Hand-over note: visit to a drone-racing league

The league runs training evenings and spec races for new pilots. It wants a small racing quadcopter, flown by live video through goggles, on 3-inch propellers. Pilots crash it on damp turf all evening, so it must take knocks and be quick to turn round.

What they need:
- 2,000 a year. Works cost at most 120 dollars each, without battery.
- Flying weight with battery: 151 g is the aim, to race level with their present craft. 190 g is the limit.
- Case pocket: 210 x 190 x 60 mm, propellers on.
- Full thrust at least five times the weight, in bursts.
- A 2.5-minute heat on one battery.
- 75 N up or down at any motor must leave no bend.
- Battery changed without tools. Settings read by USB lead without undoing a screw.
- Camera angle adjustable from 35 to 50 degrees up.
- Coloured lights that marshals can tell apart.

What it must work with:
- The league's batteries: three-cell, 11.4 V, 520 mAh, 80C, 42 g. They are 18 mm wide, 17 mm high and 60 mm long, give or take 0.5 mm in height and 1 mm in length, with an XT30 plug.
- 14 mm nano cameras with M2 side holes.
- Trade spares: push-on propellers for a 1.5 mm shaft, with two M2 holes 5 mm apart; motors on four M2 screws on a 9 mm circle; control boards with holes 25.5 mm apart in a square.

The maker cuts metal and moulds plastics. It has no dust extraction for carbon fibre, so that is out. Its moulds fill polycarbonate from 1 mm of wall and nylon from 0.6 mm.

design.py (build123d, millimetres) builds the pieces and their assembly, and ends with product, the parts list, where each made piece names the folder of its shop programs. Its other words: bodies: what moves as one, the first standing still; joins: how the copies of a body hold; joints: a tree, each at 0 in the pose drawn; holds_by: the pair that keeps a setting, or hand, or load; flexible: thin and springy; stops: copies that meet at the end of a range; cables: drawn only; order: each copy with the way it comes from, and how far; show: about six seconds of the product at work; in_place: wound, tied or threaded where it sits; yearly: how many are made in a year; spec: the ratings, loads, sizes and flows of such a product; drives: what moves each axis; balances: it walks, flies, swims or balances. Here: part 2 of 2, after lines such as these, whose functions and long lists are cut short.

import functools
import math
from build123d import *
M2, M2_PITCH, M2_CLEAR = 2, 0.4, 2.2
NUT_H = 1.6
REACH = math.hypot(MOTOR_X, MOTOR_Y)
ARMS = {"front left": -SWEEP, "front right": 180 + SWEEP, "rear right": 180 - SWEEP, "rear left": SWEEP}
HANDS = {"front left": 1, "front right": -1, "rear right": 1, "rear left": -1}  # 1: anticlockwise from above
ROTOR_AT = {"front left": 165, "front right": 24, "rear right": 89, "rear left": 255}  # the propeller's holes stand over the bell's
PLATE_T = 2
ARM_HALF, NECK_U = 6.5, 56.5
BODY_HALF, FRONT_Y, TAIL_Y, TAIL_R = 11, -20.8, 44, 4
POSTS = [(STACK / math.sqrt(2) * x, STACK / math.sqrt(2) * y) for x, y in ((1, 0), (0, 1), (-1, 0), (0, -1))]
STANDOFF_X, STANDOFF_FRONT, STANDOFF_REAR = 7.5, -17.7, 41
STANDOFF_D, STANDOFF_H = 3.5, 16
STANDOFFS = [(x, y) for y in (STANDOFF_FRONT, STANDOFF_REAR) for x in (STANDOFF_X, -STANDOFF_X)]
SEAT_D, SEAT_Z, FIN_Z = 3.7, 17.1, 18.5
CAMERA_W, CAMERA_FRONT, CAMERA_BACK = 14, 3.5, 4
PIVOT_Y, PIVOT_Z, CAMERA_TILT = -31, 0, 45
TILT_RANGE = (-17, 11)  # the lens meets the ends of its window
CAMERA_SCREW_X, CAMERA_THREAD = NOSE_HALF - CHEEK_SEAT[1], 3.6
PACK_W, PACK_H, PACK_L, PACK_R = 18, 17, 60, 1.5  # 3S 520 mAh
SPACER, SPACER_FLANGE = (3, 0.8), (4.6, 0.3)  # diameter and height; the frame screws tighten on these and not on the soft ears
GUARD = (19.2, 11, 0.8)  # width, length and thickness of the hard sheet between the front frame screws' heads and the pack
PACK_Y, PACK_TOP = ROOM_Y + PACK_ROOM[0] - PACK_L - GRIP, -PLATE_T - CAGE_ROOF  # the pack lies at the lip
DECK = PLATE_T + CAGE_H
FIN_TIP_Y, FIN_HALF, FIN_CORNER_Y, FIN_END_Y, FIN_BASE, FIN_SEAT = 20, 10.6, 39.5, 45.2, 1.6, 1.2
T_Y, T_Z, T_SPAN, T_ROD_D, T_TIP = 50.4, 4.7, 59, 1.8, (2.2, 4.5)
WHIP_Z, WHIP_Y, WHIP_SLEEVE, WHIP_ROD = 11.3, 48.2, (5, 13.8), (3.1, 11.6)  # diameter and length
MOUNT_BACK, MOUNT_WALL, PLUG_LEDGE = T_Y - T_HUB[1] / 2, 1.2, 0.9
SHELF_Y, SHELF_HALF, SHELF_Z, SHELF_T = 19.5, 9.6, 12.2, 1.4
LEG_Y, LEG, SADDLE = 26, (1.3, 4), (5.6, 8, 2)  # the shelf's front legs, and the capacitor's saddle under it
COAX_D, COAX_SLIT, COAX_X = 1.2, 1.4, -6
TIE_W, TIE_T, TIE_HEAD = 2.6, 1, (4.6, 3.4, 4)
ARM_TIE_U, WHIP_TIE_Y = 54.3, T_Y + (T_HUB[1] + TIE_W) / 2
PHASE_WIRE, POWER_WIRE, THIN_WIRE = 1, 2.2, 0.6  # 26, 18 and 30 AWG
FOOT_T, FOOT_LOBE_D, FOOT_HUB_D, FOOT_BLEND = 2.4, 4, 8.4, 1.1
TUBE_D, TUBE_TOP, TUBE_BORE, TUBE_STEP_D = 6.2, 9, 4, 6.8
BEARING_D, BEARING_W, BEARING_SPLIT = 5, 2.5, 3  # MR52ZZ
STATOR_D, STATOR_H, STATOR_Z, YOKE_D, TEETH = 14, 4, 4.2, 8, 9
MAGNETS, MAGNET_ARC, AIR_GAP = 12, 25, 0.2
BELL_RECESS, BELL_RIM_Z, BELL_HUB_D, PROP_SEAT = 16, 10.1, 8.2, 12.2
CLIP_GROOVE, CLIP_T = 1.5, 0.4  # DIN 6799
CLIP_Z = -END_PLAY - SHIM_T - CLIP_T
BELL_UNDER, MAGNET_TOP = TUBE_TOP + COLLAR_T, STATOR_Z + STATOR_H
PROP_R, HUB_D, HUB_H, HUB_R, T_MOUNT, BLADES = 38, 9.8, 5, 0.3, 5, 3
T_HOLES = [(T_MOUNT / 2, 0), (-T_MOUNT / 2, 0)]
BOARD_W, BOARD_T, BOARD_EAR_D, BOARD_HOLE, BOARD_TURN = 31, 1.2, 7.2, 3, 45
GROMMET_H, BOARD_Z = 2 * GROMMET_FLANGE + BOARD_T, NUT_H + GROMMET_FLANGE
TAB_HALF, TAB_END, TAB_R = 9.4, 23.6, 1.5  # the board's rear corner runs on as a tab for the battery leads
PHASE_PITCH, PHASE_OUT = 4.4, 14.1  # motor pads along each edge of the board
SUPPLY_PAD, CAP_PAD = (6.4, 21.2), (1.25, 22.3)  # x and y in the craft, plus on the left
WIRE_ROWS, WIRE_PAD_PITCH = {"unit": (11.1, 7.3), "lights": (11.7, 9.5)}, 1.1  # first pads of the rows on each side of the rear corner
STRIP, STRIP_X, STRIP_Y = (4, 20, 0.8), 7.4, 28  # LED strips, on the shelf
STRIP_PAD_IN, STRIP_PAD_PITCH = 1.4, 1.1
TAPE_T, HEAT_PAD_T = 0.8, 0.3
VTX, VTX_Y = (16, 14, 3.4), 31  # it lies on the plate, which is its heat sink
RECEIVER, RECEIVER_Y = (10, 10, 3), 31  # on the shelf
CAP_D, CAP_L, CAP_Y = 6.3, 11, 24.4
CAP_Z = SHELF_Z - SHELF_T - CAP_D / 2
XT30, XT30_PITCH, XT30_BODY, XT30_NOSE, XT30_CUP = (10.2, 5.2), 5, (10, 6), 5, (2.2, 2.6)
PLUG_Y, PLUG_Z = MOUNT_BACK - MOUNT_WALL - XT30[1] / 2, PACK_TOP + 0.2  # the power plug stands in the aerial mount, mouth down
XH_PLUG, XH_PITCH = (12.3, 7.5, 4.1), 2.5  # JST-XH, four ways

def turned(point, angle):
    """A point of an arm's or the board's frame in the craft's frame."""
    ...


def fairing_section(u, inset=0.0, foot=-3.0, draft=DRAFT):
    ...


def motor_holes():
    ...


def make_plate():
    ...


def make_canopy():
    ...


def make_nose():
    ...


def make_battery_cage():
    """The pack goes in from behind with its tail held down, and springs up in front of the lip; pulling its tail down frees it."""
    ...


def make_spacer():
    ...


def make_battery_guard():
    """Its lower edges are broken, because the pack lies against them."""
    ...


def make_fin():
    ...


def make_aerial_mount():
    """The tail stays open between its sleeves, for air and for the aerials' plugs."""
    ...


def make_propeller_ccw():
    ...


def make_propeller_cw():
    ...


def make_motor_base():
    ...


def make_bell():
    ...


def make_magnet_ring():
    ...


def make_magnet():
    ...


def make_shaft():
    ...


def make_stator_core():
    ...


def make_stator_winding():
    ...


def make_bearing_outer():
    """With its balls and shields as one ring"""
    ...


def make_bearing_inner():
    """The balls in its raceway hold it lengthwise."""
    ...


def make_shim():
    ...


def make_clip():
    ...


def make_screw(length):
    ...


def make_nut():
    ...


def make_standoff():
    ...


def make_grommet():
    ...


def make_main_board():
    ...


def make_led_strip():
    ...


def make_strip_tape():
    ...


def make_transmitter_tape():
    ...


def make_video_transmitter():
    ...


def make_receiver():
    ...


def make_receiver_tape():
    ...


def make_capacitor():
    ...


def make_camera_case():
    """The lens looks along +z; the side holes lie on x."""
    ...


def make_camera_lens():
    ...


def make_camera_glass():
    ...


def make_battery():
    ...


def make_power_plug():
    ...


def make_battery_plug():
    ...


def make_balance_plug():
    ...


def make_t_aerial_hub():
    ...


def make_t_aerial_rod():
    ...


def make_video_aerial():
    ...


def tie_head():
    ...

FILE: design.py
def make_arm_tie():
    ends = (ARM_TIE_U - TIE_W / 2, ARM_TIE_U + TIE_W / 2)
    with BuildPart() as tie:
        loft([fairing_section(u, -TIE_T, -PLATE_T - TIE_T, 0) for u in ends], ruled=True)
        with Locations((ARM_TIE_U, -ARM_HALF - TIE_T / 2, -PLATE_T - TIE_HEAD[2] / 2 + 0.3)):
            add(tie_head())
        loft([fairing_section(u + over, -0.02, -PLATE_T, 0) for u, over in zip(ends, (-2, 2))], ruled=True, mode=Mode.SUBTRACT)
    return tie.part


def make_aerial_tie():
    radius = WHIP_SLEEVE[0] / 2
    with BuildPart() as tie:
        with BuildSketch(Plane.XZ) as loop:
            Circle(radius)
            Rectangle(2 * radius, WHIP_Z, align=(Align.CENTER, Align.MAX))
        extrude(offset(loop.sketch, TIE_T, mode=Mode.PRIVATE), TIE_W / 2, both=True)
        with Locations(Rot(0, 20, 0) * Location((0, 0, radius + TIE_HEAD[1] / 2 + 0.1), (0, 90, 90))):
            add(tie_head())
        extrude(loop.sketch, TIE_W, both=True, mode=Mode.SUBTRACT)
    return tie.part


def at(x=0.0, y=0.0, z=0.0, turn=(0, 0, 0)):
    """A place in the craft, its height counted from the top of the plate."""
    return Location((x, y, z + DECK), turn)


FLIP = (180, 0, 0)
MOTOR_AT = {arm: turned((REACH, 0), angle) for arm, angle in ARMS.items()}
STATORS = [at(*MOTOR_AT[arm], 0, (0, 0, angle)) for arm, angle in ARMS.items()]
ROTORS = [at(*MOTOR_AT[arm], 0, (0, 0, ROTOR_AT[arm])) for arm in ARMS]
PROPELLERS = {hand: [at(*MOTOR_AT[arm], PROP_SEAT, (0, 0, ROTOR_AT[arm])) for arm in ARMS if HANDS[arm] == hand] for hand in (1, -1)}
CAMERA = at(0, PIVOT_Y, PIVOT_Z, (90 - CAMERA_TILT, 0, 0))
BALANCE_AT = (-17, 44, -DECK)  # it lies on the floor, on a lead too short to reach a propeller
NUT_LEVELS = (0, NUT_H + GROMMET_H, 2 * NUT_H + GROMMET_H)

if __name__ == "__main__":
    base, core, winding, bell, magnet_ring, magnet, shaft = make_motor_base(), make_stator_core(), make_stator_winding(), make_bell(), make_magnet_ring(), make_magnet(), make_shaft()
    outer, inner, shim, clip = make_bearing_outer(), make_bearing_inner(), make_shim(), make_clip()
    ccw, cw, tie, standoff, nut, grommet = make_propeller_ccw(), make_propeller_cw(), make_arm_tie(), make_standoff(), make_nut(), make_grommet()
    strip, strip_tape, spacer = make_led_strip(), make_strip_tape(), make_spacer()
    screw = {length: make_screw(length) for length in (4, 6, 7, 8, 14)}
    assembly = Compound(children=[
        at() * make_plate(),  # Plate-1
        at() * make_canopy(),  # Canopy-1
        at() * make_nose(),  # Nose-1
        at() * make_battery_cage(),  # Battery cage-1
        at(0, FRONT_Y + GUARD[1] / 2, PACK_TOP) * make_battery_guard(),  # Battery guard-1
        at(z=FIN_Z) * make_fin(),  # Fin-1
        at() * make_aerial_mount(),  # Aerial mount-1
        *[at(x, y) * standoff for x, y in STANDOFFS],  # Standoff
        *[place * base for place in STATORS],  # Motor base
        *[place * core for place in STATORS],  # Stator core
        *[place * winding for place in STATORS],  # Stator winding
        *[place * Pos(0, 0, z) * outer for place in STATORS for z in (0, TUBE_TOP - BEARING_W)],  # Bearing outer ring
        *[place * Pos(0, 0, z) * inner for place in ROTORS for z in (0, TUBE_TOP - BEARING_W)],  # Bearing inner ring
        *[place * shaft for place in ROTORS],  # Shaft
        *[place * bell for place in ROTORS],  # Bell
        *[place * magnet_ring for place in ROTORS],  # Magnet ring
        *[place * Rot(0, 0, 360 / MAGNETS * k) * magnet for place in ROTORS for k in range(MAGNETS)],  # Magnet
        *[place * Pos(0, 0, CLIP_Z + CLIP_T) * shim for place in ROTORS],  # Shim
        *[place * Pos(0, 0, CLIP_Z) * clip for place in ROTORS],  # Clip
        *[place * ccw for place in PROPELLERS[1]],  # Propeller CCW
        *[place * cw for place in PROPELLERS[-1]],  # Propeller CW
        *[place * Pos(x, y, PROP_SEAT + HUB_H) * screw[7] for place in ROTORS for x, y in T_HOLES],  # Propeller screw
        *[place * Location((u, v, -PLATE_T), FLIP) * screw[4] for place in STATORS for u, v in motor_holes()],  # Motor screw
        *[at(x, y, -PLATE_T, FLIP) * spacer for x, y in STANDOFFS],  # Spacer
        *[at(x, y, -PLATE_T - SPACER[1] - SPACER_FLANGE[1], FLIP) * screw[8] for x, y in STANDOFFS],  # Frame screw
        *[at(x, y, SEAT_Z) * screw[6] for x, y in STANDOFFS[:2]],  # Canopy screw
        *[at(x, y, FIN_Z + FIN_SEAT) * screw[8] for x, y in STANDOFFS[2:]],  # Fin screw
        *[at(side * CAMERA_SCREW_X, PIVOT_Y, PIVOT_Z, (0, side * 90, 0)) * screw[6] for side in (1, -1)],  # Camera screw
        *[at(x, y, -PLATE_T, FLIP) * screw[14] for x, y in POSTS],  # Stack screw
        *[at(x, y, z) * nut for z in NUT_LEVELS for x, y in POSTS],  # Nut
        *[at(x, y, NUT_H) * grommet for x, y in POSTS],  # Grommet
        at(z=BOARD_Z, turn=(0, 0, BOARD_TURN)) * make_main_board(),  # Main board-1
        *[at(side * STRIP_X, STRIP_Y, SHELF_Z) * strip_tape for side in (1, -1)],  # Strip tape
        *[at(side * STRIP_X, STRIP_Y, SHELF_Z + TAPE_T) * strip for side in (1, -1)],  # LED strip
        at(0, VTX_Y) * make_transmitter_tape(),  # Transmitter tape-1
        at(0, VTX_Y, HEAT_PAD_T) * make_video_transmitter(),  # Video transmitter-1
        at(0, RECEIVER_Y, SHELF_Z) * make_receiver_tape(),  # Receiver tape-1
        at(0, RECEIVER_Y, SHELF_Z + TAPE_T) * make_receiver(),  # Receiver-1
        at(0, CAP_Y + CAP_L, CAP_Z, (90, 0, 0)) * make_capacitor(),  # Capacitor-1
        CAMERA * make_camera_case(),  # Camera case-1
        CAMERA * make_camera_lens(),  # Camera lens-1
        CAMERA * make_camera_glass(),  # Camera glass-1
        at(0, T_Y, T_Z) * make_t_aerial_hub(),  # T aerial hub-1
        at(0, T_Y, T_Z) * make_t_aerial_rod(),  # T aerial rod-1
        at(0, WHIP_Y, WHIP_Z) * make_video_aerial(),  # Video aerial-1
        at(0, WHIP_TIE_Y, WHIP_Z) * make_aerial_tie(),  # Aerial tie-1
        *[at(turn=(0, 0, angle)) * tie for angle in ARMS.values()],  # Arm tie
        at(0, PACK_Y, PACK_TOP) * make_battery(),  # Battery-1
        at(0, PLUG_Y, PLUG_Z) * make_power_plug(),  # Power plug-1
        at(0, PLUG_Y, PLUG_Z) * make_battery_plug(),  # Battery plug-1
        at(*BALANCE_AT, (0, 0, 90)) * make_balance_plug(),  # Balance plug-1
    ])


def names(piece, *numbers):
    return [f"{piece}-{n}" for n in numbers]


def of_motor(piece, motor, each=1):
    """The copies of a piece in motor 1 to 4."""
    return names(piece, *range((motor - 1) * each + 1, motor * each + 1))


def lead(d, finish, points, start=None, end=None, first="frame"):
    """A cable through points in the craft; it passes each in the direction from the one before to the one after."""
    spots = [Vector(p) + Vector(0, 0, DECK) for p in points]
    legs = [(b - a).normalized() for a, b in zip(spots, spots[1:])]
    ways = [Vector(start or legs[0]), *[a + b for a, b in zip(legs, legs[1:])], Vector(end or legs[-1])]
    return {"d": d, "finish": finish, "through": [["frame" if k else first, [round(c, 2) for c in p], [round(c, 3) for c in w.normalized()]] for k, (p, w) in enumerate(zip(spots, ways))]}


def wire_pad(row, side, k):
    """Pad k of a left (1) or right (-1) row, on the board."""
    out, along = WIRE_ROWS[row]
    return (out + k * WIRE_PAD_PITCH, along)[::side]


def phase_pad(edge, k):
    """Motor pad k (-1, 0, 1) on the board's edge that faces the given angle."""
    return turned((PHASE_OUT, k * PHASE_PITCH), edge)


BOARD_TOP = BOARD_Z + BOARD_T
BOARD_EDGES = {"front left": 270, "front right": 180, "rear right": 90, "rear left": 0}
RED, BLACK, YELLOW, PINK, WHITE = "#c8281e rubber", "black rubber", "#e6c828 rubber", "#d8a0c0 rubber", "white rubber"


def motor_leads():
    for arm, angle in ARMS.items():
        skew = (BOARD_EDGES[arm] + BOARD_TURN - angle + 180) % 360 - 180
        for k in (-1, 0, 1):
            v, top = k * (PHASE_WIRE + 0.1), BOARD_TOP + PHASE_WIRE / 2
            pad = turned((*phase_pad(skew, k), top), 0)
            run = [(REACH - 5.2, v, 2.6), (REACH - 11, v, 1.2), (REACH - 20, v, 0.7), (35, v, 0.7), (30, v, 1.1), (23.5, v, 2.9), (17.6, 1.1 * v, top), pad]
            yield lead(PHASE_WIRE, BLACK, [turned(point, angle) for point in run], start=turned((-1, 0, -0.1), angle))


def supply_leads():
    pack_end, cup_z = PACK_Y + PACK_L, PLUG_Z + XT30_BODY[0] + XT30_CUP[1] / 2
    (pad_x, pad_y), lying, low = SUPPLY_PAD, BOARD_TOP + POWER_WIRE / 2, PACK_TOP - PACK_H + POWER_WIRE / 2 + 0.4
    for side, colour in ((1, RED), (-1, BLACK)):
        pin = side * XT30_PITCH / 2
        yield lead(POWER_WIRE, colour, [(side * pad_x, pad_y, lying), (side * (pad_x - 0.4), LEG_Y + 2, lying), (side * 4.4, CAP_Y + CAP_L + 0.6, cup_z - 0.5), (pin, PLUG_Y - XT30_CUP[0] / 2, cup_z)], start=(0, 1, 0))
        yield lead(POWER_WIRE, colour, [(pin, pack_end, low), (pin, PLUG_Y, PLUG_Z - XT30_BODY[1])], start=(0, 1, 0), end=(0, 0, 1))
        yield lead(THIN_WIRE, "tin", [(side * CAP_PAD[0], CAP_Y, CAP_Z), (side * CAP_PAD[0], CAP_PAD[1], BOARD_TOP)], start=(0, -1, 0), end=(0, 0, -1))  # the capacitor's own legs
    for k in range(4):
        pin = (BALANCE_AT[0] + XH_PLUG[1] / 2, BALANCE_AT[1] + (k - 1.5) * XH_PITCH, XH_PLUG[2] / 2 - DECK)
        yield lead(PHASE_WIRE, RED if k else BLACK, [(-7.8 + 1.1 * k, pack_end, -18), pin], start=(0, 1, 0), end=(-1, 0, 0))


def signal_leads():
    def pad(row, side, k):
        return (*turned(wire_pad(row, side, k), BOARD_TURN), BOARD_TOP + THIN_WIRE / 2)

    def down_to_transmitter(x):
        return [(x, TAB_END - 0.4, BOARD_TOP + 0.9), (x, VTX_Y - VTX[1] / 2 + 1.4, HEAT_PAD_T + 1)]

    receiver_z, strip_z = SHELF_Z + TAPE_T + RECEIVER[2] / 2, SHELF_Z + TAPE_T + STRIP[2] + THIN_WIRE / 2
    for k, colour in enumerate((YELLOW, WHITE, BLACK, RED)):
        x = 2.7 + 0.7 * k
        yield lead(THIN_WIRE, colour, [pad("unit", 1, k), (x, POSTS[1][1] + 0.5, BOARD_TOP + 1.8), *down_to_transmitter(x)], start=(0, 1, 0.6), end=(0, 0, -1))
        yield lead(THIN_WIRE, colour, [pad("unit", -1, k), (0.9 - x, SHELF_Y - 1.5, SHELF_Z + 0.6), (1.2 - x, RECEIVER_Y - RECEIVER[1] / 2, receiver_z)], start=(0, 0, 1), end=(0, 1, 0))
    for side in (1, -1):
        for k, colour in enumerate((BLACK, WHITE, RED)[::side]):
            x, y = side * (STRIP_X + STRIP_PAD_PITCH * (k - 1)), STRIP_Y - STRIP[1] / 2 + STRIP_PAD_IN
            yield lead(THIN_WIRE, colour, [pad("lights", side, k), (x - side * 1.5, y - 5, SHELF_Z), (x, y, strip_z)], start=(0, -0.3, 1), end=(0, 1, -0.3))
    for k, colour in enumerate((BLACK, WHITE, PINK)):
        x = 2.7 + 0.65 * k
        back = (CAMERA * Pos(x, 5, -CAMERA_BACK)).position - Vector(0, 0, DECK)
        yield lead(THIN_WIRE, colour, [back, (x, -21.6, 3.9), (x, -17, 7.8), (x + 1, -11.5, 8.3), (x + 5, -3, 7.4), (x - 1, 6, 9), (x - 6.9, 14, 8), *down_to_transmitter(x - 6.9)], start=(0, 1, 0.2), end=(0, 0, -1), first="camera")
    socket = (0, VTX_Y + VTX[1] / 2 - 0.8, HEAT_PAD_T + 2.2)
    yield lead(COAX_D, BLACK, [socket, (0, STANDOFF_REAR + 0.4, 6.4), (0, WHIP_Y, WHIP_Z)], start=(0, 1, 0.4), end=(0, 1, 0))
    yield lead(COAX_D, BLACK, [(COAX_X + 2.5, RECEIVER_Y + RECEIVER[1] / 2, receiver_z), (COAX_X + 2, STANDOFF_REAR + 1.4, SHELF_Z + 1.6), (COAX_X + 0.1, MOUNT_BACK - 2, 10.6), (COAX_X, MOUNT_BACK, T_Z + 0.6)], start=(0, 1, 0))


def screw_piece(length, finish):
    return {"bought": f"button head socket screw M2x{length} with nylon locking patch", "material": "steel", "finish": finish, "threads": [{"male": True, "d": M2, "pitch": M2_PITCH, "from": [0, 0, 0], "to": [0, 0, -length]}]}


def tapped(start, end):
    return {"male": False, "d": M2, "pitch": M2_PITCH, "from": list(start), "to": list(end)}


def motor_steps(n):
    """The rotor is balanced to grade G6.3 with putty between its magnets before it goes into its bearings"""
    outer, inner = of_motor("Bearing outer ring", n, 2), of_motor("Bearing inner ring", n, 2)
    rotor = [{"put": [f"Bell-{n}"]}, {"put": [f"Shaft-{n}"], **BELOW}, {"put": [f"Magnet ring-{n}"], **BELOW}, {"put": of_motor("Magnet", n, MAGNETS), **BELOW}]
    return [{"group": f"rotor {n}", "steps": rotor},
            {"group": f"motor {n}", "steps": [
                {"put": [f"Motor base-{n}"]}, {"put": [outer[0], inner[0]], **BELOW}, {"put": [outer[1], inner[1]], **ABOVE},
                {"put": [f"Stator core-{n}", f"Stator winding-{n}"], **ABOVE}, {"put": [f"@rotor {n}"], **ABOVE}, {"put": [f"Shim-{n}"], **BELOW},
                {"put": [f"Clip-{n}"], "from": turned((-1, 0, 0), ROTOR_AT[MOTORS[n]]), "travel": 12}]},
            {"put": [f"@motor {n}"], **ABOVE}, {"put": of_motor("Motor screw", n, 4), **BELOW}]


def motor_joins(n):
    return [*[[copy, f"Motor base-{n}", "press"] for copy in of_motor("Bearing outer ring", n, 2)], [f"Stator core-{n}", f"Motor base-{n}", "glue"],
            [f"Shaft-{n}", f"Bell-{n}", "press"], [f"Magnet ring-{n}", f"Bell-{n}", "glue"], *[[copy, f"Magnet ring-{n}", "glue"] for copy in of_motor("Magnet", n, MAGNETS)],
            [f"Clip-{n}", f"Shaft-{n}", "snap"], [PROPELLER_OF[n], f"Shaft-{n}", "press"]]  # the propeller goes on the knurl


ABOVE, BELOW, BEHIND = {"from": [0, 0, 1], "travel": 35}, {"from": [0, 0, -1], "travel": 35}, {"from": [0, 1, 0], "travel": 70}
MOTORS = dict(enumerate(ARMS, 1))
PROPELLER_OF = {1: "Propeller CCW-1", 2: "Propeller CW-1", 3: "Propeller CCW-2", 4: "Propeller CW-2"}
KV, PEAK_AMPS, RATED_AMPS, LOADED_RPM = 4533, 10, 7, 36000
TORQUE_PER_AMP = 60 / (2 * math.pi * KV)
STATOR_UNIT = "wound stator 1404 of a brushless motor, 9 teeth, 4533 rpm/V, 11.1 V 10 A"
BEARING_UNIT = "ball bearing MR52ZZ 2 x 5 x 2.5"
CAMERA_UNIT = "nano FPV camera 14 mm with M2 brass inserts and plug-in lead, 5 V 0.6 W"
T_AERIAL_UNIT = "T aerial 2.4 GHz with U.FL lead"
TAPE = {"bought": "double-sided foam tape 0.8 mm", "material": "foam", "finish": "dark grey foam"}
TEAL, SOFT_BLACK = "#55d4d8 plastic", "#1c1c1c plastic"
CAMERA_BACKWARD = turned((0, -1), CAMERA_TILT)


def spin(turns):
    return {f"{arm} rotor": 360 * turns * HANDS[arm] for arm in ARMS}


product = {
    "name": "3-inch FPV racing quadcopter",
    "yearly": 2000,
    "pieces": {
        "Plate": {"folder": "plate", "material": "aluminium 7075-T6", "finish": "#262626 anodised aluminium"},
        "Canopy": {"folder": "canopy", "material": "PC", "finish": "#dce4e6 plastic"},  # a clear grade, which lets the lights through
        "Nose": {"folder": "nose", "material": "TPU", "finish": SOFT_BLACK},
        "Battery cage": {"folder": "battery_cage", "material": "TPU", "finish": SOFT_BLACK},
        "Battery guard": {"folder": "battery_guard", "material": "aluminium 7075-T6", "finish": "#202020 anodised aluminium"},
        "Fin": {"folder": "fin", "material": "TPU", "finish": SOFT_BLACK},
        "Aerial mount": {"folder": "aerial_mount", "material": "TPU", "finish": SOFT_BLACK},
        "Propeller CCW": {"folder": "propeller_ccw", "material": "PA6", "finish": TEAL},
        "Propeller CW": {"folder": "propeller_cw", "material": "PA6", "finish": TEAL},
        "Motor base": {"folder": "motor_base", "material": "aluminium 7075-T6", "finish": "#202020 anodised aluminium", "threads": [tapped((u, v, 0), (u, v, FOOT_T)) for u, v in motor_holes()]},
        "Bell": {"folder": "bell", "material": "aluminium 7075-T6", "finish": "#2cb4d4 anodised aluminium", "threads": [tapped((x, y, PROP_SEAT), (x, y, BELL_UNDER)) for x, y in T_HOLES]},
        "Magnet ring": {"folder": "magnet_ring", "material": "mild steel S235", "finish": "blackened steel"},
        "Shaft": {"folder": "shaft", "material": "stainless steel 420", "finish": "stainless steel"},
        "Main board": {"folder": "main_board", "material": "FR4", "finish": "black plastic"},
        "LED strip": {"folder": "led_strip", "material": "FR4", "finish": "white plastic"},
        "Stator core": {"bought": STATOR_UNIT, "material": "steel", "finish": "dark grey paint", "grams": 2},
        "Stator winding": {"bought": STATOR_UNIT, "material": "copper", "finish": "copper", "grams": 1.5},
        "Magnet": {"bought": "arc magnet N52H 3.4 x 4 x 1.25", "material": "steel", "finish": "nickel", "grams": 0.13},
        "Bearing outer ring": {"bought": BEARING_UNIT, "material": "steel", "finish": "steel", "grams": 0.14},
        "Bearing inner ring": {"bought": BEARING_UNIT, "material": "steel", "finish": "steel", "grams": 0.06},
        "Shim": {"bought": "shim washer 2 x 3 x 0.3", "material": "brass", "finish": "brass"},
        "Clip": {"bought": "DIN6799 1.5"},
        "Standoff": {"bought": "round standoff M2 x 16, tapped through", "material": "aluminium", "finish": "#202020 anodised aluminium", "threads": [tapped((0, 0, 0), (0, 0, STANDOFF_H))]},
        "Spacer": {"bought": "flanged spacer bush for M2, 3 x 0.8", "material": "steel", "finish": "blackened steel"},
        "Motor screw": screw_piece(4, "blackened steel"),
        "Propeller screw": screw_piece(7, "blackened steel"),
        "Frame screw": screw_piece(8, "blackened steel"),
        "Canopy screw": screw_piece(6, "nickel"),
        "Fin screw": screw_piece(8, "blackened steel"),
        "Camera screw": screw_piece(6, "blackened steel"),
        "Stack screw": screw_piece(14, "blackened steel"),
        "Nut": {"bought": "ISO4032 M2", "finish": "blackened steel"},
        "Grommet": {"bought": "damping grommet M2 for a 3 mm hole", "material": "silicone", "finish": "#d4d4d0 rubber"},
        "Arm tie": {"bought": "cable tie 2.5 mm", "material": "PA6", "finish": "#f07c30 plastic", "flexible": True},
        "Aerial tie": {"bought": "cable tie 2.5 mm, natural", "material": "PA6", "finish": "white plastic", "flexible": True},
        "Camera case": {"bought": CAMERA_UNIT, "material": "ABS", "finish": "#e8601c plastic", "grams": 2.3,
                        "threads": [tapped((side * CAMERA_W / 2, 0, 0), (side * (CAMERA_W / 2 - CAMERA_THREAD), 0, 0)) for side in (1, -1)]},
        "Camera lens": {"bought": CAMERA_UNIT, "material": "aluminium", "finish": "#303030 paint", "grams": 1.5},
        "Camera glass": {"bought": CAMERA_UNIT, "material": "glass", "finish": "#3a3c50 plastic", "grams": 0.2},

        "Video transmitter": {"bought": "5.8 GHz nano video transmitter module with serial on-screen display, 5 V 1.8 W", "material": "FR4", "finish": "nickel", "grams": 2},
        "Video aerial": {"bought": "5.8 GHz sleeve dipole aerial with U.FL lead", "material": "PVC", "finish": "#343434 plastic", "grams": 1},
        "Receiver": {"bought": "2.4 GHz nano receiver module in shrink sleeve, 5 V 0.5 W", "material": "FR4", "finish": "black plastic", "grams": 0.5},
        "T aerial hub": {"bought": T_AERIAL_UNIT, "material": "ABS", "finish": "white plastic", "grams": 0.4},
        "T aerial rod": {"bought": T_AERIAL_UNIT, "material": "PVC", "finish": "black plastic", "grams": 0.5},
        "Capacitor": {"bought": "low-ESR electrolytic capacitor 220 uF 25 V, 6.3 x 11, with leads", "material": "aluminium", "finish": "#202838 plastic", "grams": 0.6},
        "Strip tape": TAPE, "Receiver tape": TAPE,
        "Transmitter tape": {"bought": "self-adhesive thermal pad 0.3 mm, 1.5 W/mK, insulating", "material": "silicone", "finish": "#8890a0 rubber"},
        "Battery": {"bought": "lithium polymer battery pack 3S 11.4 V 520 mAh 80C", "material": "lithium polymer", "finish": "#2a2a2c plastic", "grams": 40},
        "Power plug": {"bought": "XT30 plug, male, 30 A", "material": "PA6", "finish": "black plastic", "grams": 0.9},
        "Battery plug": {"bought": "XT30 plug, female, 30 A", "material": "PA6", "finish": "black plastic", "grams": 0.9},
        "Balance plug": {"bought": "JST-XH plug, four ways", "material": "PA6", "finish": "white plastic", "grams": 0.3},
    },
    "bodies": {
        "frame": ["Plate-1"],
        **{f"{arm} rotor": [f"Shaft-{n}", f"Bell-{n}", f"Magnet ring-{n}", f"Clip-{n}", PROPELLER_OF[n], *of_motor("Propeller screw", n, 2), *of_motor("Magnet", n, MAGNETS), f"Shim-{n}", *of_motor("Bearing inner ring", n, 2)] for n, arm in MOTORS.items()},
        "camera": ["Camera case-1", "Camera lens-1", "Camera glass-1", *names("Camera screw", 1, 2)],
    },
    "joins": [
        *[join for n in MOTORS for join in motor_joins(n)],
        *[[f"Arm tie-{n}", held, "tie"] for n in MOTORS for held in ("Canopy-1", "Plate-1")],
        ["Aerial tie-1", "Video aerial-1", "tie"], ["Aerial tie-1", "Aerial mount-1", "tie"], ["Capacitor-1", "Aerial mount-1", "glue"],
        *[[f"Strip tape-{n}", other, "glue"] for n in (1, 2) for other in ("Aerial mount-1", f"LED strip-{n}")],
        *[["Receiver tape-1", other, "glue"] for other in ("Aerial mount-1", "Receiver-1")], *[["Transmitter tape-1", other, "glue"] for other in ("Plate-1", "Video transmitter-1")],
        ["Power plug-1", "Aerial mount-1", "glue"], ["Battery-1", "Battery cage-1", "snap"], ["Battery guard-1", "Battery cage-1", "press"],
        ["Battery plug-1", "Power plug-1", "press"],  # held by their sprung contacts
    ],
    "joints": [
        *[{"name": f"{arm} rotor", "type": "hinge", "on": "frame", "moves": f"{arm} rotor", "at": [*MOTOR_AT[arm], DECK + STATOR_Z], "axis": [0, 0, 1]} for arm in ARMS],
        {"name": "camera tilt", "type": "hinge", "on": "frame", "moves": "camera", "at": [0, PIVOT_Y, DECK + PIVOT_Z], "axis": [-1, 0, 0], "range": list(TILT_RANGE), "holds_by": ["Nose-1", "Camera case-1"]},
    ],
    "stops": [{"joint": "camera tilt", "at": end, "between": ["Camera lens-1", "Nose-1"]} for end in TILT_RANGE],
    "drives": [{"joint": f"{arm} rotor", "by": [f"Stator core-{n}", f"Magnet ring-{n}"], "rated": round(RATED_AMPS * TORQUE_PER_AMP, 4), "peak": round(PEAK_AMPS * TORQUE_PER_AMP, 4), "speed": LOADED_RPM * 6, "brake": False}
               for n, arm in MOTORS.items()],
    "balances": True,
    # Rails. VBAT: the pack, 11.4 V (13.05 V full), held by the main board to 30 A in bursts of a second or two, through the XT30 pair and two 18 AWG leads to the board's tab, where capacitor, surge diode and shunt sit.
    #   As usual in racing craft it has no fuse or protection board, whose tripping would drop the craft: the main board measures voltage and current, and a balance charger guards each cell.
    #   +5V: step-down converter on the main board, 2 A; it feeds video transmitter, camera, receiver and LED strips, 1 A together.
    #   +3V3: one regulator, 0.2 A, for the motor controllers, and one for processor and inertial sensor; USB feeds only the latter, and is plugged in from below with the pack out; a TVS array at its socket guards both data lines.
    # Motors: each has its own sensorless controller, three gate drivers and three half bridges on the board's edge that faces it, 10 A peak, and three 26 AWG wires under its fairing. They brake electrically; back EMF stands for an encoder.
    # Camera: 5 V, ground and video, three wires to the video transmitter. Video transmitter: 5 V, ground and two serial lines from the left pad row, which set it and carry the on-screen display; coaxial lead to its aerial.
    # Receiver: 5 V, ground and two serial lines from the right pad row; coaxial lead to the T aerial. LED strips: 5 V, ground and data, three wires from a row on each side. All wires are soldered from above.
    # Stop: the radio's disarm switch or loss of signal cuts the drives; pulling the XT30 plug isolates the craft.
    "cables": [*motor_leads(), *supply_leads(), *signal_leads()],
    "order": [
        {"put": ["Plate-1"]},
        {"put": names("Stack screw", 1, 2, 3, 4), **BELOW}, {"put": names("Nut", 1, 2, 3, 4), **ABOVE},
        {"group": "cage", "steps": [{"put": ["Battery cage-1"]}, {"put": names("Spacer", 1, 2, 3, 4), **BELOW}]},
        {"put": ["@cage"], **BELOW}, {"put": names("Standoff", 1, 2, 3, 4), **ABOVE}, {"put": names("Frame screw", 1, 2, 3, 4), **BELOW},
        {"put": ["Battery guard-1"], "from": [0, -1, 0], "travel": 35},
        {"put": ["Transmitter tape-1"], **ABOVE}, {"put": ["Video transmitter-1"], **ABOVE},
        {"group": "board", "steps": [{"put": ["Main board-1"]}, {"put": names("Grommet", 1, 2, 3, 4), **ABOVE}]},
        {"put": ["@board"], **ABOVE}, {"put": names("Nut", 5, 6, 7, 8), **ABOVE}, {"put": names("Nut", 9, 10, 11, 12), **ABOVE},
        *[step for n in MOTORS for step in motor_steps(n)],
        # power plug and capacitor are soldered to the board's tab, and the plug's joints sleeved, before the mount comes down over them
        {"group": "tail", "steps": [
            {"put": ["Aerial mount-1"]}, {"put": ["Capacitor-1", "Power plug-1"], **BELOW},
            {"put": ["Receiver tape-1", *names("Strip tape", 1, 2)], **ABOVE}, {"put": ["Receiver-1"], **ABOVE}, {"put": names("LED strip", 1, 2), **ABOVE},
            {"put": ["T aerial hub-1", "T aerial rod-1"], **BEHIND}]},
        {"put": ["@tail"], **ABOVE},
        # the video aerial is plugged on the transmitter beforehand, and passes up through the open tail as the mount comes down
        {"put": ["Video aerial-1"], **ABOVE}, {"put": ["Aerial tie-1"], "in_place": "tied"},
        {"group": "nose", "steps": [
            {"put": ["Nose-1"]}, {"put": ["Camera case-1", "Camera lens-1", "Camera glass-1"], "from": [0, *CAMERA_BACKWARD], "travel": 35},
            {"put": ["Camera screw-1"], "from": [1, 0, 0], "travel": 12}, {"put": ["Camera screw-2"], "from": [-1, 0, 0], "travel": 12}]},
        {"put": ["@nose"], "from": [0, 0, 1], "travel": 45},
        {"put": ["Canopy-1"], **ABOVE}, {"put": names("Canopy screw", 1, 2), **ABOVE}, {"put": ["Fin-1"], **ABOVE}, {"put": names("Fin screw", 1, 2), **ABOVE},
        {"put": names("Arm tie", 1, 2, 3, 4), "in_place": "tied"},
        {"put": list(PROPELLER_OF.values()), **ABOVE}, {"put": names("Propeller screw", *range(1, 9)), **ABOVE},
        # both plugs come on the pack's leads
        {"put": ["Battery-1"], **BEHIND}, {"put": ["Balance plug-1"], "from": [-1, 0, 0], "travel": 60}, {"put": ["Battery plug-1"], **BELOW},
    ],
    "show": [
        {"move": {"camera tilt": TILT_RANGE[0] + 1}, "seconds": 0.8}, {"move": {"camera tilt": 0}, "seconds": 0.7}, {"light": True, "seconds": 0.5},
        {"move": spin(1), "seconds": 1.2, "steady": True}, {"move": spin(7), "seconds": 3, "steady": True},
    ],
    "spec": {"grams": 170, "volts": 11.4},
}
